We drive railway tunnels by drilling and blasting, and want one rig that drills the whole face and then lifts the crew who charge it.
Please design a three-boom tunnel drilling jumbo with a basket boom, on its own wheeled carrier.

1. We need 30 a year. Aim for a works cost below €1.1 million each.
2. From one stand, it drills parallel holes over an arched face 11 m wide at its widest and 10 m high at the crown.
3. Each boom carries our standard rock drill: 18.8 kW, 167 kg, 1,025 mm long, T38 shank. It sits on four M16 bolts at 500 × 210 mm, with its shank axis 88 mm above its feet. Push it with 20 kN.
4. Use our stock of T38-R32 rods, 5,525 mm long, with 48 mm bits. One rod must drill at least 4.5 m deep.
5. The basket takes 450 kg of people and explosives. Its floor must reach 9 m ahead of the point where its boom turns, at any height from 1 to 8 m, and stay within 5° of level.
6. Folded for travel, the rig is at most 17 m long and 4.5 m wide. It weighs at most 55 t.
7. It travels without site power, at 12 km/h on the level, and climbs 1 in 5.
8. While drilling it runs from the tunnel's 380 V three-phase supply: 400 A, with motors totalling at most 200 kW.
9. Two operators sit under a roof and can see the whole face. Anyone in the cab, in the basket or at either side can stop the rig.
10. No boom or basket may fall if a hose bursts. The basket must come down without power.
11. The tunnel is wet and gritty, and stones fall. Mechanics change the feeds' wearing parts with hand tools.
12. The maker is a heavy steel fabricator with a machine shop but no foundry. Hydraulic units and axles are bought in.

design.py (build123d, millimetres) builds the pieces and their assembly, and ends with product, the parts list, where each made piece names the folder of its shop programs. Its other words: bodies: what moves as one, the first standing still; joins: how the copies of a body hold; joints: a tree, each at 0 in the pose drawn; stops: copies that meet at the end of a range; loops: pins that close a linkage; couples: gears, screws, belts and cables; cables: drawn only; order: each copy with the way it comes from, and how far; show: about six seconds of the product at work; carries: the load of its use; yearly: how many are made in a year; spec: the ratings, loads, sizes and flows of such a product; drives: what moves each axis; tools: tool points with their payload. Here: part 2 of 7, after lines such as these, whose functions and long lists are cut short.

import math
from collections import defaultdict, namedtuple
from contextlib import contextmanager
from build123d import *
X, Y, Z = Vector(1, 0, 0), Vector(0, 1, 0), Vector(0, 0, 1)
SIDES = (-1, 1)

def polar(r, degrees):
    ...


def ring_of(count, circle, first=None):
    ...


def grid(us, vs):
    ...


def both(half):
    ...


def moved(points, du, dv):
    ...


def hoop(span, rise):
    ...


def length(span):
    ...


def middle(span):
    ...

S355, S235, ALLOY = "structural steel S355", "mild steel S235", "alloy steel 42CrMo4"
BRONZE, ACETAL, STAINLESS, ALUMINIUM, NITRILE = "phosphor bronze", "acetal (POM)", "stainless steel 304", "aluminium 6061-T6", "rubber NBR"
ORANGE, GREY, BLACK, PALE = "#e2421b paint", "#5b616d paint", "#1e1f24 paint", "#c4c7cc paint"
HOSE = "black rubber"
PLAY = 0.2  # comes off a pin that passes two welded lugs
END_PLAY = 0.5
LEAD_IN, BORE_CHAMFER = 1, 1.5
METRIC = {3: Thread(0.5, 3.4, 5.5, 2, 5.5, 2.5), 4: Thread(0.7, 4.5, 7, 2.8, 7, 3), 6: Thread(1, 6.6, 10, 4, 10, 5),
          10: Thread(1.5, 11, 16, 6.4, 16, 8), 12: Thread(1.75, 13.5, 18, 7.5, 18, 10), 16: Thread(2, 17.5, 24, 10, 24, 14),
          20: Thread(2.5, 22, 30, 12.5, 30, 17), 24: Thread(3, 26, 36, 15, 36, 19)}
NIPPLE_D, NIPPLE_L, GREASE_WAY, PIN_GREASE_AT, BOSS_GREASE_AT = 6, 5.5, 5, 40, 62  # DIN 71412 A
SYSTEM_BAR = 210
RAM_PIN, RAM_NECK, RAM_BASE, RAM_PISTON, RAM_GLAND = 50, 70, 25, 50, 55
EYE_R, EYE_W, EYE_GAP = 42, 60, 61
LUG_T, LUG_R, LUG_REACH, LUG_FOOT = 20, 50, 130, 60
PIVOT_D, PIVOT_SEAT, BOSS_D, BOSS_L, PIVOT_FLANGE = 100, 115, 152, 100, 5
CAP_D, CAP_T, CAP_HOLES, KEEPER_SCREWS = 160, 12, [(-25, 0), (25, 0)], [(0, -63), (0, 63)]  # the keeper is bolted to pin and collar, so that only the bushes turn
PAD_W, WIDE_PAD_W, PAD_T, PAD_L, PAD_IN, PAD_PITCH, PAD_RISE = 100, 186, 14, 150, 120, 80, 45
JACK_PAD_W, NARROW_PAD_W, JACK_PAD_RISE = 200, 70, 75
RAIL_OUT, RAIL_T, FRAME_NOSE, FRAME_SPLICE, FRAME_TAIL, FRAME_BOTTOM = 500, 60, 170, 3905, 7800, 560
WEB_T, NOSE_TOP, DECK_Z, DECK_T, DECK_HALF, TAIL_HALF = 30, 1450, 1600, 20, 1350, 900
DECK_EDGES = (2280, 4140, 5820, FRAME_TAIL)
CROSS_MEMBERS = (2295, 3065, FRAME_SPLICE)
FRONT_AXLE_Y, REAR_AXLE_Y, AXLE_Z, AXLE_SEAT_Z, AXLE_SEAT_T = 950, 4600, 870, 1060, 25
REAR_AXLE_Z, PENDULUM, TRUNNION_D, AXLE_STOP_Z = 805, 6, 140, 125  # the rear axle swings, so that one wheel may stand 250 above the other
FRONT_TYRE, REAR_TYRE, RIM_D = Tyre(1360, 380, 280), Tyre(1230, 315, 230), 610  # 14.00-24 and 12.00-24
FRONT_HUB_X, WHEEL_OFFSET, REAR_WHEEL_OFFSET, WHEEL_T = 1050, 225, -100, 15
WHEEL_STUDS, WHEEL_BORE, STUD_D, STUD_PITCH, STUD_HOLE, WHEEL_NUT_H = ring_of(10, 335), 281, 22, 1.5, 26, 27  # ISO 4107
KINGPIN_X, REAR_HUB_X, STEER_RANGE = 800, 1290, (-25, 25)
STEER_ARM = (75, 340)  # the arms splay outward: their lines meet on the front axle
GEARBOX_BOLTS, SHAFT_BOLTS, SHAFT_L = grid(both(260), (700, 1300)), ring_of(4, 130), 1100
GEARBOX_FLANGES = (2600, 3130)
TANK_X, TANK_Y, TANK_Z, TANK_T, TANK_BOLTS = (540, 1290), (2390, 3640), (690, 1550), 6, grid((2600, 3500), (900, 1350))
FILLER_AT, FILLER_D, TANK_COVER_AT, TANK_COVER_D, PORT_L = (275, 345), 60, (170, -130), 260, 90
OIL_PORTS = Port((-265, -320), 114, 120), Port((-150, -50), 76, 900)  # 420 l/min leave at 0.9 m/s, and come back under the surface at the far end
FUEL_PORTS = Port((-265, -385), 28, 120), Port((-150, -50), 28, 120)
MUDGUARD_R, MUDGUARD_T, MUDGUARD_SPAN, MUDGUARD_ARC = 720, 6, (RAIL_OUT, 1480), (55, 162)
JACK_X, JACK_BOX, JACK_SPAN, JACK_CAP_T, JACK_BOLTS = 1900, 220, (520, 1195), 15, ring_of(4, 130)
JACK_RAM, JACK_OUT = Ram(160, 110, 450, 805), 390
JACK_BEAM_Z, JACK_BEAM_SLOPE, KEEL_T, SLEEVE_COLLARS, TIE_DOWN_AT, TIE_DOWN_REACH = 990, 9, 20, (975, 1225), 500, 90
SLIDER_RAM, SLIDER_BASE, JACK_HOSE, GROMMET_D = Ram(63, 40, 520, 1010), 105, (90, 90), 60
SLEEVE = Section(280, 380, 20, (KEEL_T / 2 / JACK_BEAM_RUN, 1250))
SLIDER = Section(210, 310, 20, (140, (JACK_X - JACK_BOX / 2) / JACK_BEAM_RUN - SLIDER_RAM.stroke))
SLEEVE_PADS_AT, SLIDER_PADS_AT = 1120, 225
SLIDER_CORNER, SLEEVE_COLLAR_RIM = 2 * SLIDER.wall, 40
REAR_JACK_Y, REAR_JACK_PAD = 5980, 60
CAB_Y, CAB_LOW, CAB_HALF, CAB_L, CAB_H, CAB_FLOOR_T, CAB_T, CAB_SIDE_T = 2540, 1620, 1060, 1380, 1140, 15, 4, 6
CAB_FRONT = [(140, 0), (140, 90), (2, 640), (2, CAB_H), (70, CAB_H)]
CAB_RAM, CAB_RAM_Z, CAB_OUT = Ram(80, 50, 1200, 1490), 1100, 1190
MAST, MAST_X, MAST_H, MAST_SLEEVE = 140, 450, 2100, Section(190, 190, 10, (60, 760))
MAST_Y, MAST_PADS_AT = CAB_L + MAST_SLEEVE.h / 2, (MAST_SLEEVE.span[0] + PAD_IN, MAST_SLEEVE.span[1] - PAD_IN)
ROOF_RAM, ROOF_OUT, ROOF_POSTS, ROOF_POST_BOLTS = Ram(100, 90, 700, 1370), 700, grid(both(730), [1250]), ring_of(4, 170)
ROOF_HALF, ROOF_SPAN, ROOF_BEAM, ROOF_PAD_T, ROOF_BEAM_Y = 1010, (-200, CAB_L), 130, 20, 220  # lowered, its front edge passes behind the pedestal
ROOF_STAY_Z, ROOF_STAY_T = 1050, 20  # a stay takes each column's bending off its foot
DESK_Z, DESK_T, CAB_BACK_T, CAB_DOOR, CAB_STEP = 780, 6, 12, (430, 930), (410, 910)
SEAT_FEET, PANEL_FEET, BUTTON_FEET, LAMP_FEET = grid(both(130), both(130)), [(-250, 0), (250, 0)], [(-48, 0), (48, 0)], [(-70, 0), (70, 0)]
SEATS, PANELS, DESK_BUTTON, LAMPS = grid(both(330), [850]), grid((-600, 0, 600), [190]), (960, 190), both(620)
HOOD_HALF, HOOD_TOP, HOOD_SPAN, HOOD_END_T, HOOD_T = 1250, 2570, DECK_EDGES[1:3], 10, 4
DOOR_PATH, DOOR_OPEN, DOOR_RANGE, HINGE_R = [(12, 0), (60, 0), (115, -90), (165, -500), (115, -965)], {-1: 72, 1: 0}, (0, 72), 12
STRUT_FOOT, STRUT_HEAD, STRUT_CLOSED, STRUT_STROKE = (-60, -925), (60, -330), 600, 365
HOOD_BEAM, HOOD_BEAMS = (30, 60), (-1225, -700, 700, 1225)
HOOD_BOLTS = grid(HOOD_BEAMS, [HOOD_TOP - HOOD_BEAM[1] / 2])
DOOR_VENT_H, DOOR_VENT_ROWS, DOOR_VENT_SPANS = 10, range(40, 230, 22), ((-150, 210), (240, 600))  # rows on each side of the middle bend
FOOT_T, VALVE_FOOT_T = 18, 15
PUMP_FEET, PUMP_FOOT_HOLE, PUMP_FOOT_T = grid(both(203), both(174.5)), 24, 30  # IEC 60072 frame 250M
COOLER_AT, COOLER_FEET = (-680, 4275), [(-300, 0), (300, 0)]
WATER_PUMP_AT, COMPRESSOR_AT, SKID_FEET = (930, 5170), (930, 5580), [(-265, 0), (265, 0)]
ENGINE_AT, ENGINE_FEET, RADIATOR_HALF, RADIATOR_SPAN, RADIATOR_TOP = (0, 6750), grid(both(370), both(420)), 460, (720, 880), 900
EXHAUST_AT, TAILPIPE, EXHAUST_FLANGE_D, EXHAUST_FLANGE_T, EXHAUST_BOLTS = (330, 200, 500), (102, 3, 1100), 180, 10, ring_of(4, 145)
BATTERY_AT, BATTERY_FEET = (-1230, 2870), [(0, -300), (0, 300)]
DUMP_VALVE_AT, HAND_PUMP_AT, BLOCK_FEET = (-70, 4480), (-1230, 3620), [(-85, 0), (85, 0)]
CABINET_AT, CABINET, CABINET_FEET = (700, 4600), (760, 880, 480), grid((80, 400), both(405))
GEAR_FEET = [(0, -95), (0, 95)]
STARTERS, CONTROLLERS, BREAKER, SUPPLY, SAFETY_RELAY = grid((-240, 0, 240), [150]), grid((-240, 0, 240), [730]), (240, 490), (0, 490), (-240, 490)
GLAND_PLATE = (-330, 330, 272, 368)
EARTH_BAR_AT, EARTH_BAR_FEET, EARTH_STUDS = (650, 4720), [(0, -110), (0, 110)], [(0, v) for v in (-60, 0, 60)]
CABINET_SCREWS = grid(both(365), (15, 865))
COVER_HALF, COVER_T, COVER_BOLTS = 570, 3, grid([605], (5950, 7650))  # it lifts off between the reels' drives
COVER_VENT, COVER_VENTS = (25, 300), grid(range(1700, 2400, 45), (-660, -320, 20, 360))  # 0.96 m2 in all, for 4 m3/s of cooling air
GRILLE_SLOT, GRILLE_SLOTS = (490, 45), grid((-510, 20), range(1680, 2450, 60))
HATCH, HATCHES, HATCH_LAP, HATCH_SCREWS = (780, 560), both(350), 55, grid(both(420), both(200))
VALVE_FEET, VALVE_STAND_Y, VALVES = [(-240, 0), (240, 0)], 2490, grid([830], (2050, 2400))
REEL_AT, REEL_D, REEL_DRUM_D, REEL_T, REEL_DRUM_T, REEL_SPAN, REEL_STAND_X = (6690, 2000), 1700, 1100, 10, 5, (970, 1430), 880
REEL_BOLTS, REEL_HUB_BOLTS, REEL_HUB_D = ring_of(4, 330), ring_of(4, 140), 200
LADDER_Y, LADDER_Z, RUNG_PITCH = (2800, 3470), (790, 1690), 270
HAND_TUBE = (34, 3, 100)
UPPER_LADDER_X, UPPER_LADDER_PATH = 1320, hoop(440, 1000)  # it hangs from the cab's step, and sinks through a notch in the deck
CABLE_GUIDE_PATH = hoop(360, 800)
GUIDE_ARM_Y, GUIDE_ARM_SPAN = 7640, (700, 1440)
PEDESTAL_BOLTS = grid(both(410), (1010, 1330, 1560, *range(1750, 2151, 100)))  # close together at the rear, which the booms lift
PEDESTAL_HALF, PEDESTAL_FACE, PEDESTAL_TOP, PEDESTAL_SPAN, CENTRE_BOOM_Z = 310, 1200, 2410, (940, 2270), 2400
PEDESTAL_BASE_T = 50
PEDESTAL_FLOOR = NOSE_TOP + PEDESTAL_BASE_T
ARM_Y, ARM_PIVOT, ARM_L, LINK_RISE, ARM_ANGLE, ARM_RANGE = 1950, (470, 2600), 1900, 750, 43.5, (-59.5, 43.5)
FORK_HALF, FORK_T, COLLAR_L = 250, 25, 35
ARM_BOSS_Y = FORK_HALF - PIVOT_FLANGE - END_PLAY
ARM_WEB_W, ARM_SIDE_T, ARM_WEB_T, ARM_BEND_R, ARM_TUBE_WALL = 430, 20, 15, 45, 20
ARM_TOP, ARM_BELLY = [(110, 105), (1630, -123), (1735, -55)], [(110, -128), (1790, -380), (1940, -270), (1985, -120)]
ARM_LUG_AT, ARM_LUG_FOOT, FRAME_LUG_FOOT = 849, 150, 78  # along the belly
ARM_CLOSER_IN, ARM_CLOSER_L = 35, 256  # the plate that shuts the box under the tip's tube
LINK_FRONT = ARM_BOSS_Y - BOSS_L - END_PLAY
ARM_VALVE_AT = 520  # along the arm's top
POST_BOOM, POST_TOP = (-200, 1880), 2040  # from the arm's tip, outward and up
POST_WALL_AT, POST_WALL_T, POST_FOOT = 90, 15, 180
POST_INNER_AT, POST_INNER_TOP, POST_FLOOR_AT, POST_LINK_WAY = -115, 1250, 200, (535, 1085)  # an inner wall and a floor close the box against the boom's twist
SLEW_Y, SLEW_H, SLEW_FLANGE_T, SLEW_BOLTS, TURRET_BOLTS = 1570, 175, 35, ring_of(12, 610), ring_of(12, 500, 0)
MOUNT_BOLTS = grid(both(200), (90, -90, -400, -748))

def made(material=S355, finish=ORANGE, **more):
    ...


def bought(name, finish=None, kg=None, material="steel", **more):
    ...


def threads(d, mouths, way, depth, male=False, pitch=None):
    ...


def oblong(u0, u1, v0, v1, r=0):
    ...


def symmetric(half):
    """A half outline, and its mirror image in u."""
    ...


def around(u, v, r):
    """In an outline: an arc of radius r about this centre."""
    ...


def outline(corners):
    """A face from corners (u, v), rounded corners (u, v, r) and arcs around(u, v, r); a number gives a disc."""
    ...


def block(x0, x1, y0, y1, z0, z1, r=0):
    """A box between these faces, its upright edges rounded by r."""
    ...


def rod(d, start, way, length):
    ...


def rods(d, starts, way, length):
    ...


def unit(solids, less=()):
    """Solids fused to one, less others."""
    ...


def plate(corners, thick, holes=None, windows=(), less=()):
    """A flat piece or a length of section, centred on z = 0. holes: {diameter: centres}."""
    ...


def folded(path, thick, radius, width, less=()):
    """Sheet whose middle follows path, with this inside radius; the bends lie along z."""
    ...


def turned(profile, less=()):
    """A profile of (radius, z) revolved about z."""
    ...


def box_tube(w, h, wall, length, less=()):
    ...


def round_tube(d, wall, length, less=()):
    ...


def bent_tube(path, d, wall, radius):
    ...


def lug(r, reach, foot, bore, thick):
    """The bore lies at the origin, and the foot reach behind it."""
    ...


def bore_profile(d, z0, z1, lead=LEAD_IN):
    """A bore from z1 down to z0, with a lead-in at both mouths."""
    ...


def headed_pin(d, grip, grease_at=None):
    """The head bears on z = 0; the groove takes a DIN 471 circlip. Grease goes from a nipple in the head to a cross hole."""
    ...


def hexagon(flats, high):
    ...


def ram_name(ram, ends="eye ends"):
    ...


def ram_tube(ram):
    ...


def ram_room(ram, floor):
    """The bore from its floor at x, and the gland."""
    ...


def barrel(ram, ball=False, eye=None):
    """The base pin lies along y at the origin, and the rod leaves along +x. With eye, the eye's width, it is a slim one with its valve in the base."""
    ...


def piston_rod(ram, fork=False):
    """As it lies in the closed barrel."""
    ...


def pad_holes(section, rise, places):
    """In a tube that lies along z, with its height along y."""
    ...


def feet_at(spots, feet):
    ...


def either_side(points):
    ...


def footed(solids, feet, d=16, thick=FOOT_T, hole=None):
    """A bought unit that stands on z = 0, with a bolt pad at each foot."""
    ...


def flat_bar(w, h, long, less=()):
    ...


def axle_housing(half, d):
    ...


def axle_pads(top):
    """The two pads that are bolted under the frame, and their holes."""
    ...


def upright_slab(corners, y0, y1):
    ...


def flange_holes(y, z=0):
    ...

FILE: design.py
FRONT_AXLE = "rigid drive axle, 36 t, planetary hubs 1:23, wet brakes and spring-applied parking brake, for hydraulic motor drive"
REAR_AXLE = "steering drive axle in a pendulum cradle, 16 t, planetary hubs 1:20.8, wet brakes and built-in steering cylinder, for hydraulic motor drive"
FRONT_INPUT, REAR_INPUT = GEARBOX_FLANGES[0] - SHAFT_L - FRONT_AXLE_Y, GEARBOX_FLANGES[1] + SHAFT_L - REAR_AXLE_Y
HUB_L, FRONT_STUD_L, REAR_STUD_L = 260, 2 * WHEEL_T + WHEEL_NUT_H + 5, WHEEL_T + WHEEL_NUT_H + 5


def spindle(face, out):
    """The stub and collar on which a hub with this face runs."""
    return [rod(160, Vector(face) - out * (HUB_L + 20), out, 200), rod(220, Vector(face) - out * 140, out, 60)]


def wheel_hub(stud):
    return unit([rod(420, (0, 0, 0), -Z, HUB_L), rod(WHEEL_BORE - PLAY, (0, 0, 0), Z, 40), rod(260, (0, 0, 0), Z, 110), *rods(STUD_D, WHEEL_STUDS, Z, stud)],
                [rod(160 + PLAY, (0, 0, -100), -Z, HUB_L), rod(221, (0, 0, -140 - PLAY), Z, 60 + 2 * PLAY)])


def stud_threads(long):
    return threads(STUD_D, [(*p, 0) for p in WHEEL_STUDS], Z, long, True, STUD_PITCH)


@bought(FRONT_AXLE, BLACK, 1450, threads=threads(12, flange_holes(FRONT_INPUT), -Y, 20))
def make_front_axle():
    top = AXLE_SEAT_Z - AXLE_SEAT_T - AXLE_Z
    solids, holes = axle_pads(top)
    solids += [*axle_housing(FRONT_HUB_X - HUB_L - 1, 270), rod(180, (0, 0, 0), Y, FRONT_INPUT)]
    for side in SIDES:
        solids += [block(*sorted((side * 400, side * 580)), *both(90), 0, top), *spindle(X * side * FRONT_HUB_X, X * side)]
    return unit(solids, [*holes, *rods(12, flange_holes(FRONT_INPUT), -Y, 20)])


@bought(FRONT_AXLE, BLACK, 260, threads=stud_threads(FRONT_STUD_L))
def make_front_hub():
    return wheel_hub(FRONT_STUD_L)


@bought(REAR_AXLE, BLACK, 190, threads=threads(12, flange_holes(REAR_INPUT, AXLE_Z - REAR_AXLE_Z), Y, 20))
def make_axle_cradle():
    """Two hangers carry the axle's trunnions. The front one has the input flange and its drop gear."""
    top, slope = AXLE_SEAT_Z - AXLE_SEAT_T - REAR_AXLE_Z, math.radians(PENDULUM)
    solids, holes = axle_pads(top)
    hanger = [(-390, top), (-390, top - 40), around(0, 0, 110), (390, top - 40), (390, top)]
    stop = [(x, AXLE_STOP_Z / math.cos(slope) + x * math.tan(slope)) for x in (430, 540)] + [(540, top), (430, top)]
    for side in SIDES:
        solids += [upright_slab(hanger, side * (170 + END_PLAY), side * 240), upright_slab([(side * x, z) for x, z in stop], *both(80))]
    solids.append(rod(180, (0, -235, AXLE_Z - REAR_AXLE_Z), -Y, -REAR_INPUT - 235))
    return unit(solids, [*holes, rod(TRUNNION_D + PLAY, (0, -230, 0), Y, 460), *rods(12, flange_holes(REAR_INPUT, AXLE_Z - REAR_AXLE_Z), Y, 20)])


@bought(REAR_AXLE, BLACK, 680)
def make_rear_axle():
    solids = [*axle_housing(KINGPIN_X - 130, 230), rod(TRUNNION_D, (0, -225, 0), Y, 450)]
    for side in SIDES:
        solids += [block(*sorted((side * 660, side * (KINGPIN_X + 60))), *both(60), *both(80), 55), rod(70, (side * KINGPIN_X, 0, -150), Z, 300),
                   block(*sorted((side * 420, side * 580)), *both(90), 0, AXLE_STOP_Z)]
    return unit(solids)


@bought(REAR_AXLE, BLACK, 90)
def make_steering_knuckle():
    """The kingpin is z and the wheel lies toward +x; turned over, it serves the other side."""
    u, v = STEER_ARM
    solids = [block(-70, 150, *both(70), *both(150), 60), rod(300, (110, 0, 0), X, REAR_HUB_X - KINGPIN_X - HUB_L - 111), *spindle(X * (REAR_HUB_X - KINGPIN_X), X),
              Solid.extrude(outline([(100, 60), (180, 110), around(u, v, 40)]).translate(Z * -45), Z * 90)]
    body = unit(solids, [block(-80, 95, *both(75), *both(80 + PLAY)), rod(70 + PLAY, (0, 0, -150), Z, 300), rod(150, (u, v, -20 - PLAY), Z, 40 + 2 * PLAY)])
    return unit([body, rod(30, (u, v, -45), Z, 90)])


@bought(REAR_AXLE, BLACK, 16)
def make_tie_rod():
    half = KINGPIN_X + STEER_ARM[0]
    ends = [(x, 0, -20) for x in both(half)]
    return unit([rod(36, (-half, 0, 0), X, 2 * half), *rods(64, ends, Z, 40)], rods(30 + PLAY, ends, Z, 40))


@bought(REAR_AXLE, BLACK, 190, threads=stud_threads(REAR_STUD_L))
def make_rear_hub():
    return wheel_hub(REAR_STUD_L)


@bought("wheel nut with captive thrust washer, M22 x 1.5, DIN 74361 H, class 10", "blackened steel", threads=threads(STUD_D, [(0, 0, 0)], Z, WHEEL_NUT_H, pitch=STUD_PITCH))
def make_wheel_nut():
    return unit([rod(46, (0, 0, 0), Z, 7), hexagon(32, WHEEL_NUT_H)], [rod(STUD_D, (0, 0, 0), Z, WHEEL_NUT_H)])


def rim(size, offset):
    """The disc lies from z = 0 up, and the tyre's middle at offset."""
    r, bore, low, high = RIM_D / 2, WHEEL_BORE / 2, offset - size.rim_w / 2, offset + size.rim_w / 2
    band = turned([(r - 12, low - 15), (r + 30, low - 15), (r + 30, low), (r, low), (r, high), (r + 30, high), (r + 30, high + 15), (r - 12, high + 15)])
    dish = min(max(0, low), high)
    return unit([band, turned([(bore, 0), (225, 0), (r - 6, dish), (r - 6, dish + WHEEL_T), (220, WHEEL_T), (bore, WHEEL_T)])], rods(STUD_HOLE, WHEEL_STUDS, Z, WHEEL_T))


def tyre(size):
    r, half, bead = size.d / 2, size.w / 2, RIM_D / 2
    side = [(bead, size.rim_w / 2), (bead + 35, size.rim_w / 2), (bead + 130, half, 120), (r, half - 10, 60)]
    grooves = [block(r - 22, r + 5, -16, 16, *sorted((z, 8 * z))).rotate(Axis.Z, 10 * k) for k, z in enumerate(both(30) * 18)]
    return turned(side + [(p[0], -p[1], *p[2:]) for p in side[::-1]], grooves)


WHEEL, REAR_WHEEL = "wheel with 14.00-24 mining tyre", "wheel with 12.00-24 mining tyre"


@bought(WHEEL, GREY, 95)
def make_twin_rim():
    return rim(FRONT_TYRE, WHEEL_OFFSET)


@bought(REAR_WHEEL, GREY, 85)
def make_single_rim():
    return rim(REAR_TYRE, REAR_WHEEL_OFFSET)


@bought(WHEEL, "black rubber", 150, "rubber")
def make_tyre():
    return tyre(FRONT_TYRE)


@bought(REAR_WHEEL, "black rubber", 115, "rubber")
def make_rear_tyre():
    return tyre(REAR_TYRE)


@bought("two-speed transfer gearbox, 1:2.8 and 1:1, with hydraulic travel motor 250 cm3 420 bar", BLACK, 420,
        threads=threads(12, flange_holes(GEARBOX_FLANGES[0], AXLE_Z), Y, 20) + threads(12, flange_holes(GEARBOX_FLANGES[1], AXLE_Z), -Y, 20))
def make_transfer_gearbox():
    face, (front, rear) = CROSS_MEMBERS[1] - WEB_T / 2, GEARBOX_FLANGES
    solids = [block(*both(300), face - 25, face, 660, 1340), block(*both(200), face - 330, face, 680, 1380, 50), rod(170, (0, front, AXLE_Z), Y, rear - front), rod(230, (0, face - 300, 1240), -Y, 330)]
    return unit(solids, [*rods(METRIC[20].clear, [(u, face, v) for u, v in GEARBOX_BOLTS], -Y, 25), *rods(12, flange_holes(front, AXLE_Z), Y, 20), *rods(12, flange_holes(rear, AXLE_Z), -Y, 20)])


@bought(f"cardan shaft {SHAFT_L} long, flanges 160", BLACK, 42)
def make_cardan_shaft():
    half = [(80, 0), (80, 10), (38, 10), (38, 70), (60, 90), (60, 170), (45, 190)]
    return turned([(0, 0), *half, *[(r, SHAFT_L - z) for r, z in half[::-1]], (0, SHAFT_L)], [rod(METRIC[12].clear, (*p, z), Z, 10) for p in SHAFT_BOLTS for z in (0, SHAFT_L - 10)])


@made(S235, GREY)
def make_tank_shell():
    """Two of these angles close to a tank. The hole takes the filler in the upper one, and the drain in the lower."""
    u, v = (length(TANK_X) - TANK_T) / 2, (length(TANK_Z) - TANK_T) / 2
    hole = rod(FILLER_D, (-FILLER_AT[0], -v - TANK_T, FILLER_AT[1]), Y, 2 * TANK_T)
    return folded([(u, v - TANK_T / 2), (u, -v), (-u - TANK_T / 2, -v)], TANK_T, 10, length(TANK_Y), [hole])


def tank_end(ports=()):
    holes = {port.d: [other.at for other in ports if other.d == port.d] for port in ports} | ({TANK_COVER_D: [TANK_COVER_AT]} if ports else {})
    return plate(oblong(*both(length(TANK_X) / 2 + 8), *both(length(TANK_Z) / 2 + 8), 10), TANK_T, holes)


@made(S235, GREY)
def make_tank_end():
    return tank_end()


@made(S235, GREY)
def make_oil_tank_end():
    return tank_end(OIL_PORTS)


@made(S235, GREY)
def make_fuel_tank_end():
    return tank_end(FUEL_PORTS)


@made(finish=GREY)
def make_tank_pad():
    (_, low), (_, high) = TANK_BOLTS[:2]
    return flat_bar(100, TANK_X[0] - RAIL_OUT, high - low + 120, rods(24, [(0, -50, z) for z in both((high - low) / 2)], Y, 100))


@bought("weld-on filler neck with cap, strainer, 10 micron breather and dipstick", BLACK, 3, S235)
def make_tank_head():
    return unit([rod(110, (0, 0, 0), Z, 8), rod(80, (0, 0, 0), Z, 80), rod(105, (0, 0, 80), Z, 45), rod(FILLER_D - 2, (0, 0, 0), -Z, 200)], [rod(FILLER_D - 8, (0, 0, 100), -Z, 300)])


@bought("weld-on drain boss with magnetic G1 plug", BLACK, 0.8, S235)
def make_drain_boss():
    return unit([rod(80, (0, 0, 0), Z, 16), hexagon(41, 30), rod(FILLER_D - 2, (0, 0, 0), -Z, TANK_T)])


def tank_port(port, more=()):
    pipe = (0, 0, -port.inside), Z, port.inside + PORT_L
    return unit([rod(port.d + 30, (0, 0, 0), Z, 12), rod(port.d - 1, *pipe), *more], [rod(0.88 * port.d, *pipe)])


@bought("weld-on suction port DN 100 with butterfly valve and hose tail", BLACK, 7, S235)
def make_suction_port():
    return tank_port(OIL_PORTS[0], [rod(140, (0, 0, 35), Z, 35), rod(20, (0, 0, 52), Y, 110), block(-10, 130, 102, 110, 40, 64)])


@bought("weld-on return port DN 65 with check valve, hose tail and 900 diffuser pipe", BLACK, 8, S235)
def make_return_port():
    return tank_port(OIL_PORTS[1])


@bought("weld-on fuel port DN 25 with cock and hose tail", BLACK, 0.6, S235)
def make_fuel_port():
    return tank_port(FUEL_PORTS[0], [rod(44, (0, 0, 35), Z, 30)])


@bought("weld-on cleaning hatch 300 with lid, NBR seal and six screws", GREY, 9, S235)
def make_tank_hatch():
    screws = [Pos(*spot, 24) * hexagon(METRIC[10].flats, METRIC[10].head) for spot in ring_of(6, TANK_COVER_D + 20)]
    return unit([rod(TANK_COVER_D + 50, (0, 0, 0), Z, 24), *screws], [rod(TANK_COVER_D - 10, (0, 0, 0), Z, 16)])


@made(S235, GREY)
def make_mudguard():
    r, (first, last) = MUDGUARD_R + MUDGUARD_T / 2, MUDGUARD_ARC
    lips = [tuple(Vector(polar(r, angle)) + Vector(polar(60, angle + turn)))[:2] for angle, turn in ((first, -90), (last, 90))]
    return folded([lips[0], polar(r / math.cos(math.radians(last - first) / 2), middle(MUDGUARD_ARC)), lips[1]], MUDGUARD_T, MUDGUARD_R, length(MUDGUARD_SPAN))


# ---------------------------------------------------------------- jacks

def mitred_tube(section, less):
    """The axis runs from z = 0, where the end is cut to the jack beam's slope; the height lies along y."""
    long = length(section.span)
    with BuildPart() as part:
        with Locations((0, 0, long / 2 - 50)):
            add(box_tube(section.w, section.h, section.wall, long + 100))
        split(bisect_by=Plane.XY.rotated((-JACK_BEAM_SLOPE, 0, 0)))
        add(less, mode=Mode.SUBTRACT)
    return part.part


@made(finish=GREY)
def make_jack_beam_keel():
    return plate(oblong(-165, SLEEVE.w / 2, *both(210), 10), KEEL_T)


@made(finish=GREY)
def make_jack_beam_sleeve():
    start, (hose_at, hose_rise) = SLEEVE.span[0], JACK_HOSE
    ways = [rod(d, (-SLEEVE.w, rise, at - start), X, 2 * SLEEVE.w) for d, at, rise in ((RAM_PIN, SLIDER_BASE, 0), (GROMMET_D, hose_at, hose_rise))]
    return mitred_tube(SLEEVE, [*ways, *pad_holes(SLEEVE, JACK_PAD_RISE, [SLEEVE_PADS_AT - start]), rod(NIPPLE_D, (0, 0, SLIDER_PADS_AT - start), -Y, SLEEVE.h)])


@bought("push-in rubber grommet, 44 bore, for a 60 hole", HOSE, 0.1, "rubber")
def make_hose_grommet():
    return turned([(22, 8), (45, 8, 5), (45, 0), (GROMMET_D / 2, 0), (GROMMET_D / 2, -SLEEVE.wall), (22, -SLEEVE.wall)])


@made(finish=GREY)
def make_jack_beam_gusset():
    return plate([(320, 0), (620, 0), (480, 130, 20), (420, 130, 20)], RAIL_T)


@made(finish=GREY)
def make_lashing_lug():
    return lug(60, TIE_DOWN_REACH, 100, 60, WEB_T)


@made(finish=GREY)
def make_sleeve_collar():
    w, h, wall, _ = SLEEVE
    return plate(oblong(*both(h / 2 + SLEEVE_COLLAR_RIM), *both(w / 2 + SLEEVE_COLLAR_RIM), 30), 40, windows=[oblong(*both(h / 2), *both(w / 2), 2 * wall - 2)])


@made(finish=GREY)
def make_jack_slider():
    """It is laid out from the jack inward, upside down."""
    end = SLIDER.span[1]
    return mitred_tube(SLIDER, [rod(RAM_PIN, (-SLIDER.w, 0, end - SLIDER_BASE - SLIDER_RAM.closed), X, 2 * SLIDER.w), *pad_holes(SLIDER, -JACK_PAD_RISE, [end - SLIDER_PADS_AT])])


@made(ALLOY, "steel")
def make_sleeve_pin():
    return headed_pin(RAM_PIN, SLEEVE.w)


@made(ALLOY, "steel")
def make_stub_pin():
    return headed_pin(RAM_PIN, SLIDER.w)


@bought(ram_name(SLIDER_RAM), BLACK)
def make_slider_cylinder_barrel():
    return barrel(SLIDER_RAM, eye=SLEEVE.w - 2 * (SLEEVE.wall + END_PLAY))


@bought(ram_name(SLIDER_RAM), "chrome")
def make_slider_cylinder_rod():
    return piston_rod(SLIDER_RAM)


@made(finish=GREY)
def make_jack_housing():
    return box_tube(JACK_BOX, JACK_BOX, 12, length(JACK_SPAN))


@made(finish=GREY)
def make_jack_cap():
    return plate(oblong(*both(JACK_BOX / 2 - 5), *both(JACK_BOX / 2 - 5), 20), JACK_CAP_T, {METRIC[16].clear: JACK_BOLTS, 56: [(0, 0)]})


@made(finish=GREY)
def make_rear_jack_pad():
    return box_tube(REAR_JACK_PAD, 160, 10, 360)


JACK = ram_name(JACK_RAM, "jack with ball foot")


@bought(JACK, BLACK, threads=threads(16, [(0, *p) for p in JACK_BOLTS], X, 28))
def make_jack_barrel():
    floor, long = 45, length(JACK_SPAN)
    return unit([rod(ram_tube(JACK_RAM) + 5, (0, 0, 0), X, long)], [*ram_room(JACK_RAM, floor), rod(JACK_RAM.rod + PLAY, (floor, 0, 0), X, long), *rods(16, [(0, *p) for p in JACK_BOLTS], X, 28)])


@bought(JACK, "chrome")
def make_jack_rod():
    return unit([rod(JACK_RAM.bore - PLAY, (45, 0, 0), X, RAM_PISTON), rod(JACK_RAM.rod, (45, 0, 0), X, JACK_RAM.closed - 105)])


def jack_foot(d):
    return turned([(0, 0), (d / 2, 0), (d / 2, 30), (d / 3, 45), (d / 3, 115), (JACK_RAM.rod / 2, 115), (JACK_RAM.rod / 2, 60), (0, 60)])


@bought(JACK, BLACK)
def make_front_jack_foot():
    return jack_foot(345)


@bought(JACK, BLACK)
def make_rear_jack_foot():
    return jack_foot(200)


# ---------------------------------------------------------------- machinery deck

@bought("motor and pump set: IEC 250M motor 380 V 55 kW 103 A, bell housing, variable piston pump 140 l/min 210 bar and gear pump", "#2f4f7a paint", 640)
def make_pump_set():
    fins = [block(-6, 6, -280, 330, -262, 262).rotate(Axis.Y, angle).translate(Z * 270) for angle in range(60, 121, 15)]
    solids = [rod(470, (0, -330, 270), Y, 700), rod(490, (0, 340, 270), Y, 150), *fins, block(*both(165), *both(215), 0, 110), block(*both(110), -250, -20, 480, 620, 15),
              rod(520, (0, -360, 270), Y, 30), rod(320, (0, -540, 270), Y, 180), block(*both(110), -780, -540, 160, 400, 30), rod(130, (0, -860, 270), Y, 80)]
    return footed(solids, PUMP_FEET, 20, PUMP_FOOT_T, PUMP_FOOT_HOLE)


@bought("shell and tube oil cooler, water cooled, 60 kW, 500 l/min, with 10 micron return filter", PALE, 85)
def make_oil_cooler():
    return footed([rod(200, (-450, 0, 300), X, 900), *rods(230, [(-450, 0, 300), (410, 0, 300)], X, 40), block(*both(270), *both(50), 0, 220)], COOLER_FEET)


@bought("water booster pump 330 l/min 22 bar, motor 380 V 15 kW 29 A", "#2f4f7a paint", 190)
def make_water_pump():
    return footed([block(*both(235), *both(120), 0, 130, 20), rod(190, (0, 0, 0), Z, 430), rod(290, (0, 0, 430), Z, 400)], SKID_FEET)


@bought("screw compressor 2.4 m3/min 8 bar with receiver and oil-mist lubricator, motor 380 V 15 kW 29 A", PALE, 330)
def make_compressor():
    return footed([block(*both(235), *both(200), 0, 520, 25), rod(300, (-235, 0, 650), X, 470)], SKID_FEET)


EXHAUST_STUDS = [Vector(EXHAUST_AT) + Vector(p) for p in EXHAUST_BOLTS]


@bought("six-cylinder diesel engine 200 kW on rubber mounts, with radiator, alternator 24 V 80 A, CAN control unit with stop input, exhaust scrubber, travel pump and boom pump", "#3a3d42 paint", 1150,
        threads=threads(10, EXHAUST_STUDS, Z, 20))
def make_diesel_engine():
    solids = [block(*both(230), *both(520), 40, 620, 30), block(*both(160), *both(480), 620, 800, 40), rod(500, (0, -640, 300), Y, 120), rod(240, (0, -860, 300), Y, 220),
              *[block(*both(340), y - 35, y + 35, 0, 120) for y in both(420)], rod(300, (0, 520, 480), Y, 200), block(*both(RADIATOR_HALF), *RADIATOR_SPAN, 40, RADIATOR_TOP, 15),
              rod(240, (330, -300, 700), Y, 600), block(0, 330, -60, 60, 600, 700), rod(220, (-320, -250, 700), Y, 450), block(-320, 0, -60, 60, 600, 700),
              rod(TAILPIPE[0], EXHAUST_AT, Z, 150), rod(EXHAUST_FLANGE_D, EXHAUST_AT, Z, 20)]
    return unit([footed(solids, ENGINE_FEET)], [rod(TAILPIPE[0] - 2 * TAILPIPE[1], EXHAUST_AT, Z, 150), *rods(10, EXHAUST_STUDS, Z, 20)])


@made(STAINLESS, "stainless steel")
def make_tailpipe():
    """It blows down between the frame's rails."""
    return round_tube(*TAILPIPE)


@made(STAINLESS, "stainless steel")
def make_tailpipe_flange():
    return plate(EXHAUST_FLANGE_D, EXHAUST_FLANGE_T, {TAILPIPE[0] - 2 * TAILPIPE[1]: [(0, 0)], METRIC[10].clear: EXHAUST_BOLTS})


@bought("battery box, 2 x 12 V 180 Ah, with isolator and 100 A fuse", BLACK, 105)
def make_battery_box():
    return footed([block(*both(115), *both(270), 0, 460, 12)], BATTERY_FEET)


@bought(f"proportional valve bank, eight sections, 24 V 1.2 A each, {SYSTEM_BAR} bar, with hand levers and four pressure sensors", BLACK, 58)
def make_valve_bank():
    sections = [block(x - 21, x + 21, *both(100), 30, 150, 6) for x in range(-175, 176, 50)]
    return footed([block(*both(218), *both(65), 0, 130), *sections], VALVE_FEET, 10, VALVE_FOOT_T)


@bought("safety dump valve 24 V 1.2 A with two monitored spools: without current it vents the pilot, load-sensing and brake-release lines", BLACK, 9)
def make_dump_valve():
    return footed([block(*both(65), *both(45), 0, 90, 4), *rods(45, [(x, 0, 90) for x in both(30)], Z, 60)], BLOCK_FEET, 10, VALVE_FOOT_T)


@bought(f"emergency lowering unit: hand pump {SYSTEM_BAR} bar with selector valves for lift, telescope and swing", BLACK, 14)
def make_lowering_pump():
    levers = [rod(50, (0, 60, 120), Z, 70), rod(20, (0, 70, 180), Vector(0, -3, 1), 260), *rods(26, [(-65, y, 80) for y in (-70, 70)], -X, 35), rod(26, (0, -70, 120), Z, 35)]
    return footed([block(*both(65), *both(110), 0, 120, 6), *levers], BLOCK_FEET, 10, VALVE_FOOT_T)


@made(finish=BLACK)
def make_valve_stand():
    return plate(oblong(530, 1130, DECK_Z, 2560), 15, {10: feet_at(VALVES, VALVE_FEET)}, [oblong(620, 1040, 1680, 1880, 40)])


@bought("emergency stop box with mounting lugs, IP67, 40 mm head, 2 NC, 24 V", "yellow plastic", 0.2, "PC")
def make_stop_button():
    return footed([block(*both(36), *both(34), 0, 55, 6), rod(24, (0, 0, 55), Z, 20), rod(40, (0, 0, 75), Z, 14)], BUTTON_FEET, 6, 6)


@bought("copper earth bar 250 x 30 with three M10 studs and nuts", "copper", material="copper")
def make_earth_bar():
    return footed([block(*both(15), *both(100), 0, 6), *rods(10, EARTH_STUDS, Z, 30), *[Pos(*spot, 12) * hexagon(METRIC[10].flats, 8) for spot in EARTH_STUDS]], EARTH_BAR_FEET, 6, 6)


CABINET_GEAR = feet_at([*STARTERS, *CONTROLLERS, BREAKER, SUPPLY, SAFETY_RELAY], GEAR_FEET)

@bought("steel switch cabinet 760 x 880 x 480, IP65, with mounting plate and gland plates", PALE, 150,
        threads=threads(6, [(*p, 15) for p in CABINET_GEAR], -Z, 12) + threads(6, [(*p, CABINET[2]) for p in CABINET_SCREWS], -Z, 14))
def make_switch_cabinet():
    """It stands on y = 0 and opens toward +z."""
    w, h, deep = CABINET
    feet = [(v, 0, u) for u, v in CABINET_FEET]
    solids = [block(*both(w / 2), 0, h, 0, deep), *[block(x - 30, x + 30, 0, FOOT_T, z - 30, z + 30) for x, _, z in feet]]
    return unit(solids, [block(*both(w / 2 - 4), 4, h - 4, 15, deep - 20), block(*both(w / 2 - 30), 30, h - 30, 15, deep), block(*GLAND_PLATE, 0, 15),
                         *rods(6, [(*p, 15) for p in CABINET_GEAR], -Z, 12), *rods(6, [(*p, deep) for p in CABINET_SCREWS], -Z, 14), *rods(METRIC[16].clear, feet, Y, FOOT_T)])


@bought("front panel with seal for switch cabinet 760 x 880", PALE, 16)
def make_cabinet_front():
    return plate(oblong(*both(CABINET[0] / 2), 5, CABINET[1], 8), 6, {METRIC[6].clear: CABINET_SCREWS})


def switchgear(w, deep):
    return footed([block(*both(w / 2), *both(84), 0, deep - 30, 4), block(*both(w / 2 - 8), *both(45), 0, deep, 4)], GEAR_FEET, 6, 6)


@bought("star-delta starter 380 V 55 kW with 125 A fuses and overload relay, and 32 A motor breaker with contactor for one auxiliary motor, coils 24 V", "grey plastic", 11, "PA6")
def make_motor_starter():
    return switchgear(210, 170)


@bought("main breaker 380 V 400 A with earth-fault and phase monitor, and a tap fused at 6 A", "black plastic", 8, "PA6")
def make_main_breaker():
    return switchgear(150, 150)


@bought("power supply 380 V to 24 V 40 A, fused", "aluminium", 4, "aluminium")
def make_power_supply():
    return switchgear(130, 140)


@bought("two-channel safety relay 24 V, with inputs for four stop buttons and a tilt switch, and six safe outputs", "yellow plastic", 0.4, "PA6")
def make_safety_relay():
    return switchgear(50, 115)


@bought("mobile machine controller 24 V, Ethernet, 4 CAN, 48 PWM outputs of 2.5 A", "black anodised aluminium", 1.6, "aluminium")
def make_controller():
    return switchgear(200, 60)


def hood_end(windows):
    half = [(HOOD_HALF, DECK_Z), (HOOD_HALF, HOOD_TOP)]
    return plate(symmetric(half), HOOD_END_T, {10: either_side([(HOOD_HALF + HINGE_R + STRUT_FOOT[0], HOOD_TOP + STRUT_FOOT[1])]), METRIC[12].clear: HOOD_BOLTS}, windows)


@made(S235)
def make_hood_frame():
    return hood_end([oblong(u0, u1, DECK_Z + 50, HOOD_TOP - 90, 30) for u0, u1 in ((-1140, -40), (40, 1140))])


@made(S235)
def make_hood_back():
    return hood_end([oblong(*sorted((side * 660, side * 840)), 2330, 2490, 30) for side in SIDES] + [oblong(-450, -250, 2250, 2400, 30)])


@made(S235)
def make_hood_roof():
    return plate(oblong(*both(HOOD_HALF), *HOOD_SPAN), HOOD_T)


@made(S235)
def make_hood_beam():
    half = length(HOOD_SPAN) / 2 - HOOD_END_T
    return flat_bar(*HOOD_BEAM, 2 * half, [rod(12, Z * end * half, Z * -end, 20) for end in SIDES])


@made(S235)
def make_hood_door():
    bend, vents = Vector(DOOR_PATH[3]), []
    for edge in DOOR_PATH[2::2]:
        face = Plane(bend, x_dir=Vector(edge) - bend, z_dir=Z)
        vents += [face * block(u, u + DOOR_VENT_H, *both(HOOD_T), *span) for u, span in grid(DOOR_VENT_ROWS, DOOR_VENT_SPANS)]
    return folded(DOOR_PATH, HOOD_T, 6, length(HOOD_SPAN) - 2 * HOOD_END_T, vents)


@made(S235)
def make_door_end():
    return plate([(14, 4), *[(u + 6, v + 4) for u, v in DOOR_PATH[1:]], (14, DOOR_PATH[-1][1] + 4)], HOOD_END_T, {10: [STRUT_HEAD]})


HINGE = "weld-on hinge 24 x 160 with captive pin"


@bought(HINGE, ORANGE, material=S235)
def make_hinge_pin_half():
    return unit([rod(2 * HINGE_R, (0, 0, 0), -Z, 80), rod(12, (0, 0, 0), Z, 60), rod(16, (0, 0, 50), Z, 10), block(-70, 0, HOOD_T, HOOD_T + 5, -80, 0)])


@bought(HINGE, ORANGE, material=S235)
def make_hinge_socket_half():
    return unit([rod(2 * HINGE_R - 2, (0, 0, PLAY), Z, 80), block(0, HINGE_R, -3, 3, PLAY, 80)], [rod(12 + PLAY, (0, 0, 0), Z, 60), rod(17, (0, 0, 50 - PLAY), Z, 11)])


STRUT = f"lockable gas spring 28/14 x {STRUT_STROKE}, 1200 N, with eyes"


def strut_eye(x):
    return rod(26, (x, -15, 0), Y, 15 - PLAY), rod(10 + PLAY, (x, -15, 0), Y, 15)


@bought(STRUT, BLACK, 0.9)
def make_door_strut_tube():
    eye, hole = strut_eye(0)
    return unit([eye, block(0, 45, -10, -1, -8, 8), rod(28, (40, 0, 0), X, STRUT_STROKE + 60)], [hole, rod(24, (50, 0, 0), X, STRUT_STROKE + 20), rod(14 + PLAY, (50, 0, 0), X, STRUT_CLOSED)])


@bought(STRUT, "chrome", 0.7)
def make_door_strut_rod():
    eye, hole = strut_eye(STRUT_CLOSED)
    return unit([eye, block(STRUT_CLOSED - 45, STRUT_CLOSED, -10, -1, -8, 8), rod(14, (50, 0, 0), X, STRUT_CLOSED - 80), rod(24 - PLAY, (50, 0, 0), X, 20)], [hole])


@made(S235)
def make_engine_cover():
    vents = [block(COVER_HALF - 10, COVER_HALF + 10, v, v + COVER_VENT[0], z, z + COVER_VENT[1]) for v, z in COVER_VENTS]
    hatches = [block(*both(HATCH[0] / 2), HOOD_TOP - 10, HOOD_TOP + 10, z - HATCH[1] / 2, z + HATCH[1] / 2) for z in HATCHES]
    screws = rods(METRIC[10].clear, [(u, HOOD_TOP - COVER_T, z + v) for z in HATCHES for u, v in HATCH_SCREWS if u > 0], Y, 2 * COVER_T)
    path = [(COVER_HALF + 70, DECK_Z + COVER_T / 2), (COVER_HALF, DECK_Z + COVER_T / 2), (COVER_HALF, HOOD_TOP - 90), (COVER_HALF - 90, HOOD_TOP), (0, HOOD_TOP)]
    bolts = rods(METRIC[12].clear, [(COVER_BOLTS[0][0], DECK_Z, z) for z in both((COVER_BOLTS[1][1] - COVER_BOLTS[0][1]) / 2)], Y, COVER_T)
    return folded(path, COVER_T, 5, COVER_L, [*vents, *hatches, *screws, *bolts])


@made(S235)
def make_engine_hatch():
    """It lifts off for the daily checks of oil, coolant and filters."""
    w, long = (size / 2 + HATCH_LAP for size in HATCH)
    return plate(oblong(*both(w), *both(long), 30), COVER_T, {METRIC[10].clear: HATCH_SCREWS}, [oblong(u - 16, u + 16, *both(60), 15) for u in both(330)])


@bought("hexagon weld nut DIN 929 M10", "steel", material=S235, threads=threads(10, [(0, 0, 0)], Z, 8))
def make_weld_nut():
    return unit([hexagon(17, 8)], [rod(10, (0, 0, 0), Z, 8)])


@bought("wing screw DIN 316 M10 x 20", "zinc steel", threads=threads(10, [(0, 0, 0)], -Z, 20, male=True))
def make_wing_screw():
    return unit([rod(10, (0, 0, 0), -Z, 20), rod(20, (0, 0, 0), Z, 12), upright_slab(symmetric([(8, 2), (25, 12, 5), (22, 25, 5), (5, 11)]), *both(2))])


@made(S235)
def make_radiator_baffle():
    """It keeps the hot air from going back round the radiator."""
    side, top, foot, gap = COVER_HALF - COVER_T / 2, HOOD_TOP - COVER_T / 2, DECK_Z + 12, 10
    half = [(RADIATOR_HALF + gap, DECK_Z + RADIATOR_TOP + gap, 5), (RADIATOR_HALF + gap, foot), (side, foot), (side, top - 92), (side - 92, top)]
    return plate(symmetric(half), COVER_T)


COVER_Y = (COVER_BOLTS[0][1] + COVER_BOLTS[1][1]) / 2
COVER_L = 2 * (COVER_Y - DECK_EDGES[2] - 5)


@made(S235)
def make_engine_grille():
    half = [(COVER_HALF + 6, DECK_Z + 2), (COVER_HALF + 6, HOOD_TOP - 86), (COVER_HALF - 86, HOOD_TOP + 6)]
    return plate(symmetric(half), COVER_T, windows=[oblong(u, u + GRILLE_SLOT[0], v, v + GRILLE_SLOT[1], 10) for u, v in GRILLE_SLOTS])


@made(finish=GREY)
def make_reel_stand():
    rise = REEL_AT[1] - DECK_Z
    return plate([(-380, -rise), (380, -rise), around(0, 0, 230)], 30, {250: [(0, 0)], 20: REEL_BOLTS})


REEL_DRIVE = "reel hub with hydraulic gear motor, 1500 N m, holding brake, and slip ring 380 V 400 A or water swivel"
REEL_HUB_L = REEL_SPAN[1] - REEL_STAND_X


@bought(REEL_DRIVE, BLACK, 75)
def make_reel_drive():
    solids = [rod(390, (0, 0, 0), Z, 25), rod(248, (0, 0, 0), -Z, 220), *spindle(Z * (HUB_L + 40), Z)]
    return unit(solids, rods(METRIC[20].clear, REEL_BOLTS, Z, 25))


@bought(REEL_DRIVE, BLACK, 60, threads=threads(16, [(*p, REEL_HUB_L) for p in REEL_HUB_BOLTS], -Z, 32))
def make_reel_hub():
    room = [rod(160 + PLAY, (0, 0, 0), Z, 200), rod(221, (0, 0, HUB_L - 100 - PLAY), Z, 60 + 2 * PLAY), *rods(16, [(*p, REEL_HUB_L) for p in REEL_HUB_BOLTS], -Z, 32)]
    return unit([rod(REEL_HUB_D + 50, (0, 0, 30), Z, 220), rod(REEL_HUB_D, (0, 0, 30), Z, REEL_HUB_L - 30)], room)


def reel_flange(holes):
    with BuildPart() as part:
        with BuildSketch() as wheel:
            Circle(REEL_D / 2)
            Circle(REEL_D / 2 - 35, mode=Mode.SUBTRACT)
            with PolarLocations(0, 6, angular_range=180):
                Rectangle(REEL_D - 30, 32)
            Circle(REEL_DRUM_D / 2 + 20)
            for d, centres in holes.items():
                with Locations(*centres):
                    Circle(d / 2, mode=Mode.SUBTRACT)
        extrude(wheel.sketch, amount=REEL_T / 2, both=True)
    return part.part


@made(S235)
def make_inner_reel_flange():
    return reel_flange({REEL_HUB_D + 51: [(0, 0)]})


@made(S235)
def make_outer_reel_flange():
    return reel_flange({METRIC[16].clear: REEL_HUB_BOLTS})


@made(S235)
def make_reel_drum():
    return round_tube(REEL_DRUM_D, REEL_DRUM_T, length(REEL_SPAN))


def coil(d, turns):
    half, r = length(REEL_SPAN) / 2 - 1, d / 2
    pitch = 2 * half / turns
    waves = [p for k in range(turns) for p in ((r - pitch / 2, k * pitch - half), (r, (k + 0.25) * pitch - half), (r, (k + 0.75) * pitch - half))]
    return turned([(REEL_DRUM_D / 2, -half), *waves, (r - pitch / 2, half), (REEL_DRUM_D / 2, half)])


@bought("trailing cable 3 x 185 + 3 x 35 mm2, 100 m, wound", "#e8a21c rubber", 820, "rubber")
def make_trailing_cable():
    return coil(1540, 7)


@bought("water hose 50 mm, 60 m, wound", HOSE, 130, "rubber")
def make_water_hose():
    return coil(1400, 7)


@made()
def make_guide_arm():
    return box_tube(80, 80, 6, length(GUIDE_ARM_SPAN))


@made(S235)
def make_cable_guide():
    return bent_tube(CABLE_GUIDE_PATH, *HAND_TUBE)


@made(S235)
def make_ladder_stringer():
    (low, high), out, heel = LADDER_Z, DECK_HALF + 100, DECK_HALF - 90
    return plate([(DECK_HALF, low, 15), (out, low, 15), (out, high, 40), (heel, high, 40), (heel, DECK_Z), (DECK_HALF, DECK_Z)], 12)


@made(S235)
def make_ladder_step():
    return box_tube(80, 40, 4, length(LADDER_Y) - 12)


@made(S235)
def make_upper_ladder():
    return bent_tube(UPPER_LADDER_PATH, *HAND_TUBE)


@made(S235)
def make_ladder_rung():
    return box_tube(25, 25, 2, 2 * UPPER_LADDER_PATH[-1][0] - HAND_TUBE[0])


# ---------------------------------------------------------------- operator's station

@made(finish=BLACK)
def make_cab_mast():
    return box_tube(MAST, MAST, 10, MAST_H)


@made()
def make_mast_sleeve():
    return box_tube(*MAST_SLEEVE[:3], length(MAST_SLEEVE.span), pad_holes(MAST_SLEEVE, 0, [at - middle(MAST_SLEEVE.span) for at in MAST_PADS_AT]))


@made(S235)
def make_cab_floor():
    corners, (front, rear), nose = oblong(*both(CAB_HALF), 120, CAB_L), CAB_STEP, UPPER_LADDER_X + 25
    shape = [*corners[:2], (CAB_HALF, front, 15), (nose, front, 15), (nose, rear, 15), (CAB_HALF, rear, 15), *corners[2:]]
    return plate(shape, CAB_FLOOR_T, {12: feet_at(SEATS, SEAT_FEET) + feet_at(ROOF_POSTS, ROOF_POST_BOLTS)})


@made(S235)
def make_cab_front():
    return folded(CAB_FRONT, CAB_T, 10, 2 * (CAB_HALF - CAB_SIDE_T))


def cab_side(doorway=()):
    return plate([(132, 0), (CAB_L, 0), (CAB_L, CAB_H + 6), *doorway, (-6, CAB_H + 6), (-6, 640), (132, 90)], CAB_SIDE_T)


@made(S235)
def make_cab_side():
    return cab_side()


@made(S235)
def make_cab_entry_side():
    front, rear = CAB_DOOR
    return cab_side([(rear, CAB_H + 6, 30), (rear, 90, 40), (front, 90, 40), (front, CAB_H + 6, 30)])


@made(S235)
def make_cab_back():
    pad_bolts = grid(both(MAST_X), [at + dz for at, dz in grid(MAST_PADS_AT, both(PAD_PITCH / 2))])
    return plate(oblong(*both(CAB_HALF - CAB_SIDE_T), 0, CAB_H), CAB_BACK_T, {60: [(950, 120)], 36: pad_bolts})


@made()
def make_roof_stay():
    """It lies in the cab's corner, and the column slides into its fork."""
    (x, y), r, side, back = ROOF_POSTS[1], ram_tube(ROOF_RAM) / 2 + END_PLAY, CAB_HALF - CAB_SIDE_T, CAB_L - CAB_BACK_T
    return plate([(x - r, y - 130, 15), (side, y - 190), (side, back), (x - r, back), (x - r, y + r), around(x, y, r), (x - r, y - r)], ROOF_STAY_T)


@made(S235, BLACK)
def make_control_desk():
    return plate(oblong(*both(CAB_HALF - CAB_SIDE_T), CAB_T, 380), DESK_T, {6: feet_at(PANELS, PANEL_FEET) + moved(BUTTON_FEET, *DESK_BUTTON)})


@bought("operator panel 24 V with display, two joysticks and switches", "black plastic", 7, "ABS")
def make_operator_panel():
    sticks = [(x, 50, 60) for x in both(170)]
    return footed([block(*both(238), *both(130), 0, 60, 15), block(*both(150), -110, -70, 60, 290, 8), *rods(18, sticks, Z, 60), *rods(40, [(x, y, 110) for x, y, _ in sticks], Z, 80)], PANEL_FEET, 6, 6)


@bought("operator's seat on a sprung pedestal", "black plastic", 38)
def make_seat():
    return footed([block(*both(110), *both(110), 0, 380), block(*both(240), -250, 220, 380, 490, 60), block(*both(230), 150, 260, 450, 1050, 45)], SEAT_FEET, 12, 12)


@bought(ram_name(CAB_RAM), BLACK)
def make_cab_cylinder_barrel():
    return barrel(CAB_RAM, eye=EYE_W)


@bought(ram_name(CAB_RAM), "chrome")
def make_cab_cylinder_rod():
    return piston_rod(CAB_RAM)


ROOF_POST = ram_name(ROOF_RAM, "lifting column with flanges")


def post_flange(x):
    return rod(205, (x, 0, 0), X, 12), rods(METRIC[12].clear, [(x, *p) for p in ROOF_POST_BOLTS], X, 12)


@bought(ROOF_POST, BLACK, 36)
def make_roof_post_barrel():
    flange, holes = post_flange(0)
    return unit([flange, rod(ram_tube(ROOF_RAM), (0, 0, 0), X, 1100)], [*holes, *ram_room(ROOF_RAM, RAM_BASE), rod(ROOF_RAM.rod + PLAY, (RAM_BASE, 0, 0), X, 1100)])


@bought(ROOF_POST, GREY, 34)
def make_roof_post_rod():
    flange, holes = post_flange(ROOF_RAM.closed - 12)
    return unit([flange, rod(ROOF_RAM.rod, (RAM_BASE, 0, 0), X, ROOF_RAM.closed - RAM_BASE), rod(ROOF_RAM.bore - PLAY, (RAM_BASE, 0, 0), X, RAM_PISTON)], holes)


@made(finish=BLACK)
def make_roof_plate():
    return plate(oblong(*both(ROOF_HALF + 15), *ROOF_SPAN, 30), 8)


@made(finish=BLACK)
def make_roof_side():
    front, rear = ROOF_SPAN
    return plate([(front + 20, 0), (front + 20, -50), (ROOF_BEAM_Y - 80, -190), (rear - 60, -190), (rear - 20, -130), (rear - 20, 0)], 8)


@made(finish=BLACK)
def make_roof_beam():
    lamps = [(-ROOF_BEAM / 2, 0, x + u) for x in LAMPS for u, _ in LAMP_FEET]
    return box_tube(ROOF_BEAM, ROOF_BEAM, 8, 2 * (ROOF_HALF - 8), rods(6, lamps, X, 8))


@made(finish=BLACK)
def make_roof_pad():
    return plate(oblong(*both(110), *both(110), 15), ROOF_PAD_T, {12: ROOF_POST_BOLTS})


@bought("LED work lamp 24 V 70 W", "clear", 1.8, "aluminium")
def make_work_lamp():
    return footed([block(*both(58), *both(55), 0, 70, 12)], LAMP_FEET, 6, 6)


# ---------------------------------------------------------------- pedestal and support arms

def capped_pin(grip):
    """The head ends on z = 0; a keeper is bolted to the tip."""
    r, head, tip = (PIVOT_D - PLAY) / 2, PIVOT_D / 2 + 6, grip + END_PLAY
    return turned([(0, -12), (head - LEAD_IN, -12), (head, LEAD_IN - 12), (head, 0), (r, 0), (r, tip - 2), (r - LEAD_IN, tip), (0, tip)], rods(16, [(*p, tip) for p in CAP_HOLES], -Z, 28))


@made(ALLOY, "steel")
def make_arm_pin():
    return capped_pin(2 * (FORK_HALF + COLLAR_L))


@made(ALLOY, "steel")
def make_link_pin():
    return capped_pin(FORK_HALF - LINK_FRONT + 2 * COLLAR_L)


def pin_collar(less=()):
    return turned([(BOSS_D / 2, 0), (BOSS_D / 2, COLLAR_L), *bore_profile(PIVOT_D, 0, COLLAR_L)], less)


@made()
def make_pin_collar():
    return pin_collar()


@made()
def make_keeper_collar():
    return pin_collar(rods(12, [(*p, COLLAR_L) for p in KEEPER_SCREWS], -Z, 18))


@made()
def make_pin_keeper():
    return plate(CAP_D, CAP_T, {METRIC[16].clear: CAP_HOLES, METRIC[12].clear: KEEPER_SCREWS})


@made()
def make_pedestal_base():
    return plate(oblong(*both(470), *PEDESTAL_SPAN, 40), PEDESTAL_BASE_T, {METRIC[24].clear: PEDESTAL_BOLTS})


@made()
def make_pedestal_front():
    return plate(symmetric([(PEDESTAL_HALF + 20, PEDESTAL_FLOOR), (PEDESTAL_HALF + 20, PEDESTAL_TOP), (260, CENTRE_BOOM_Z + 125, 20)]), WEB_T, {24: moved(MOUNT_BOLTS, 0, CENTRE_BOOM_Z)})


@made()
def make_pedestal_side():
    return plate(oblong(PEDESTAL_FACE + WEB_T, ARM_Y + FORK_HALF, PEDESTAL_FLOOR, PEDESTAL_TOP - WEB_T), WEB_T, {220: [(1450, 1950)]})


@made()
def make_pedestal_top():
    return plate(oblong(*both(PEDESTAL_HALF + 20), PEDESTAL_FACE + WEB_T, ARM_Y + FORK_HALF), WEB_T, {20: moved(SLEW_BOLTS, 0, SLEW_Y), 200: [(0, SLEW_Y)]})


@made()
def make_pedestal_gusset():
    return plate([(PEDESTAL_SPAN[0] + 20, PEDESTAL_FLOOR), (PEDESTAL_FACE, PEDESTAL_FLOOR), (PEDESTAL_FACE, 1780), (PEDESTAL_FACE - 30, 1780), (PEDESTAL_SPAN[0] + 20, PEDESTAL_FLOOR + 40)], 20)


LINK_PIVOT = (ARM_PIVOT[0], ARM_PIVOT[1] + LINK_RISE)
LINK_HORN = [(325, 2800, 60), (325, 3050, 60), around(*LINK_PIVOT, 112), (150, 3300, 60)]


@made()
def make_pedestal_back():
    half = [(PEDESTAL_HALF + 20, PEDESTAL_FLOOR), (PEDESTAL_HALF + 20, 2250, 60), around(*ARM_PIVOT, 125), *LINK_HORN]
    return plate(symmetric(half), FORK_T, {BOSS_D: either_side([ARM_PIVOT, LINK_PIVOT]), 300: [(0, 1950)]})


@made()
def make_link_bracket():
    return plate(symmetric([(PEDESTAL_HALF, PEDESTAL_TOP), *LINK_HORN[1:]]), FORK_T, {BOSS_D: either_side([LINK_PIVOT])})


@made()
def make_pedestal_ear():
    """It stands on the base and is tied to the top plate, which takes the arm's outward pull."""
    step, under = PEDESTAL_HALF + 20, PEDESTAL_TOP - WEB_T
    shape = [(PEDESTAL_HALF, PEDESTAL_FLOOR), (step + 50, PEDESTAL_FLOOR), (ARM_PIVOT[0] + 125, 2250, 300), around(*ARM_PIVOT, 125), (step, PEDESTAL_TOP), (step, under - 5), (PEDESTAL_HALF, under - 25)]
    return plate(shape, FORK_T, {BOSS_D: [ARM_PIVOT]})


@made()
def make_arm_side():
    return plate([around(0, 0, 132), (1790, -402, 60), (1962, -282, 60), around(ARM_L, 0, 128), (1620, -108, 80)], ARM_SIDE_T, {BOSS_D: [(0, 0), (ARM_L, 0)]})


def web_frame(path, at, side):
    """A point on the face of a web's first straight that side picks, its direction, and the way out of that face."""
    way = (Vector(path[1]) - Vector(path[0])).normalized()
    out = Z.cross(way) * side
    return Vector(path[0]) + way * at + out * ARM_WEB_T / 2, way, out


@made()
def make_arm_top():
    spot, way, out = web_frame(ARM_TOP, ARM_VALVE_AT, 1)
    return folded(ARM_TOP, ARM_WEB_T, ARM_BEND_R, ARM_WEB_W, rods(10, [spot + way * u for u, _ in VALVE_FEET], -out, ARM_WEB_T))


@made()
def make_arm_belly():
    return folded(ARM_BELLY, ARM_WEB_T, ARM_BEND_R, ARM_WEB_W)


@made()
def make_arm_diaphragm():
    (top, _, out), (belly, _, _) = web_frame(ARM_TOP, 0, -1), web_frame(ARM_BELLY, 0, 1)
    return plate(oblong(0, (belly - top).dot(out), *both(ARM_WEB_W / 2)), ARM_WEB_T)


@made()
def make_arm_closing_plate():
    return plate(oblong(0, ARM_CLOSER_L, *both(ARM_WEB_W / 2)), ARM_WEB_T)


@made()
def make_arm_tube():
    """It makes one hub of the two bosses at each pivot."""
    return round_tube(BOSS_D, ARM_TUBE_WALL, 2 * (ARM_BOSS_Y - BOSS_L))


@made()
def make_arm_lug():
    return lug(LUG_R, LUG_REACH, ARM_LUG_FOOT, RAM_PIN, LUG_T)


@made()
def make_frame_lug():
    return lug(LUG_R, LUG_REACH, FRAME_LUG_FOOT, RAM_PIN, LUG_T)


@made(S235)
def make_valve_guard():
    return folded(hoop(640, 185), TANK_T, 10, 220)


@made()
def make_support_link():
    return plate(oblong(60, ARM_L - 60, *both(38)), 60, {BOSS_D: [(0, 0), (ARM_L, 0)]})


def post_plate(holes, throat=60, shoulder=-500):
    shape = [around(0, 0, 140), (140, 900), (100, POST_TOP, 20), (-480, POST_TOP, 20), (shoulder, 1000, 40), (-140, 790, throat)]
    return plate(shape, FORK_T, {BOSS_D: [(0, 0), (0, LINK_RISE)], **holes})


@made()
def make_post_front():
    return post_plate({24: moved(MOUNT_BOLTS, *POST_BOOM)})


@made()
def make_post_back():
    return post_plate({220: [(-130, 1700)]}, 300, -400)  # the link pulls beside this throat; folded, the shoulder clears the hoses from the arm's valve bank


@made()
def make_post_wall():
    return plate(oblong(POST_FOOT, POST_TOP - 40, *both(FORK_HALF)), POST_WALL_T)


@made()
def make_post_inner_wall():
    """The link swings in the notch."""
    (low, high), front = POST_LINK_WAY, LINK_FRONT - 10
    notch = [(high, FORK_HALF), (high, front, 100), (low, front, 100), (low, FORK_HALF)]
    return plate([(POST_FOOT, -FORK_HALF), (POST_INNER_TOP, -FORK_HALF), (POST_INNER_TOP, FORK_HALF), *notch, (POST_FOOT, FORK_HALF)], POST_WALL_T)
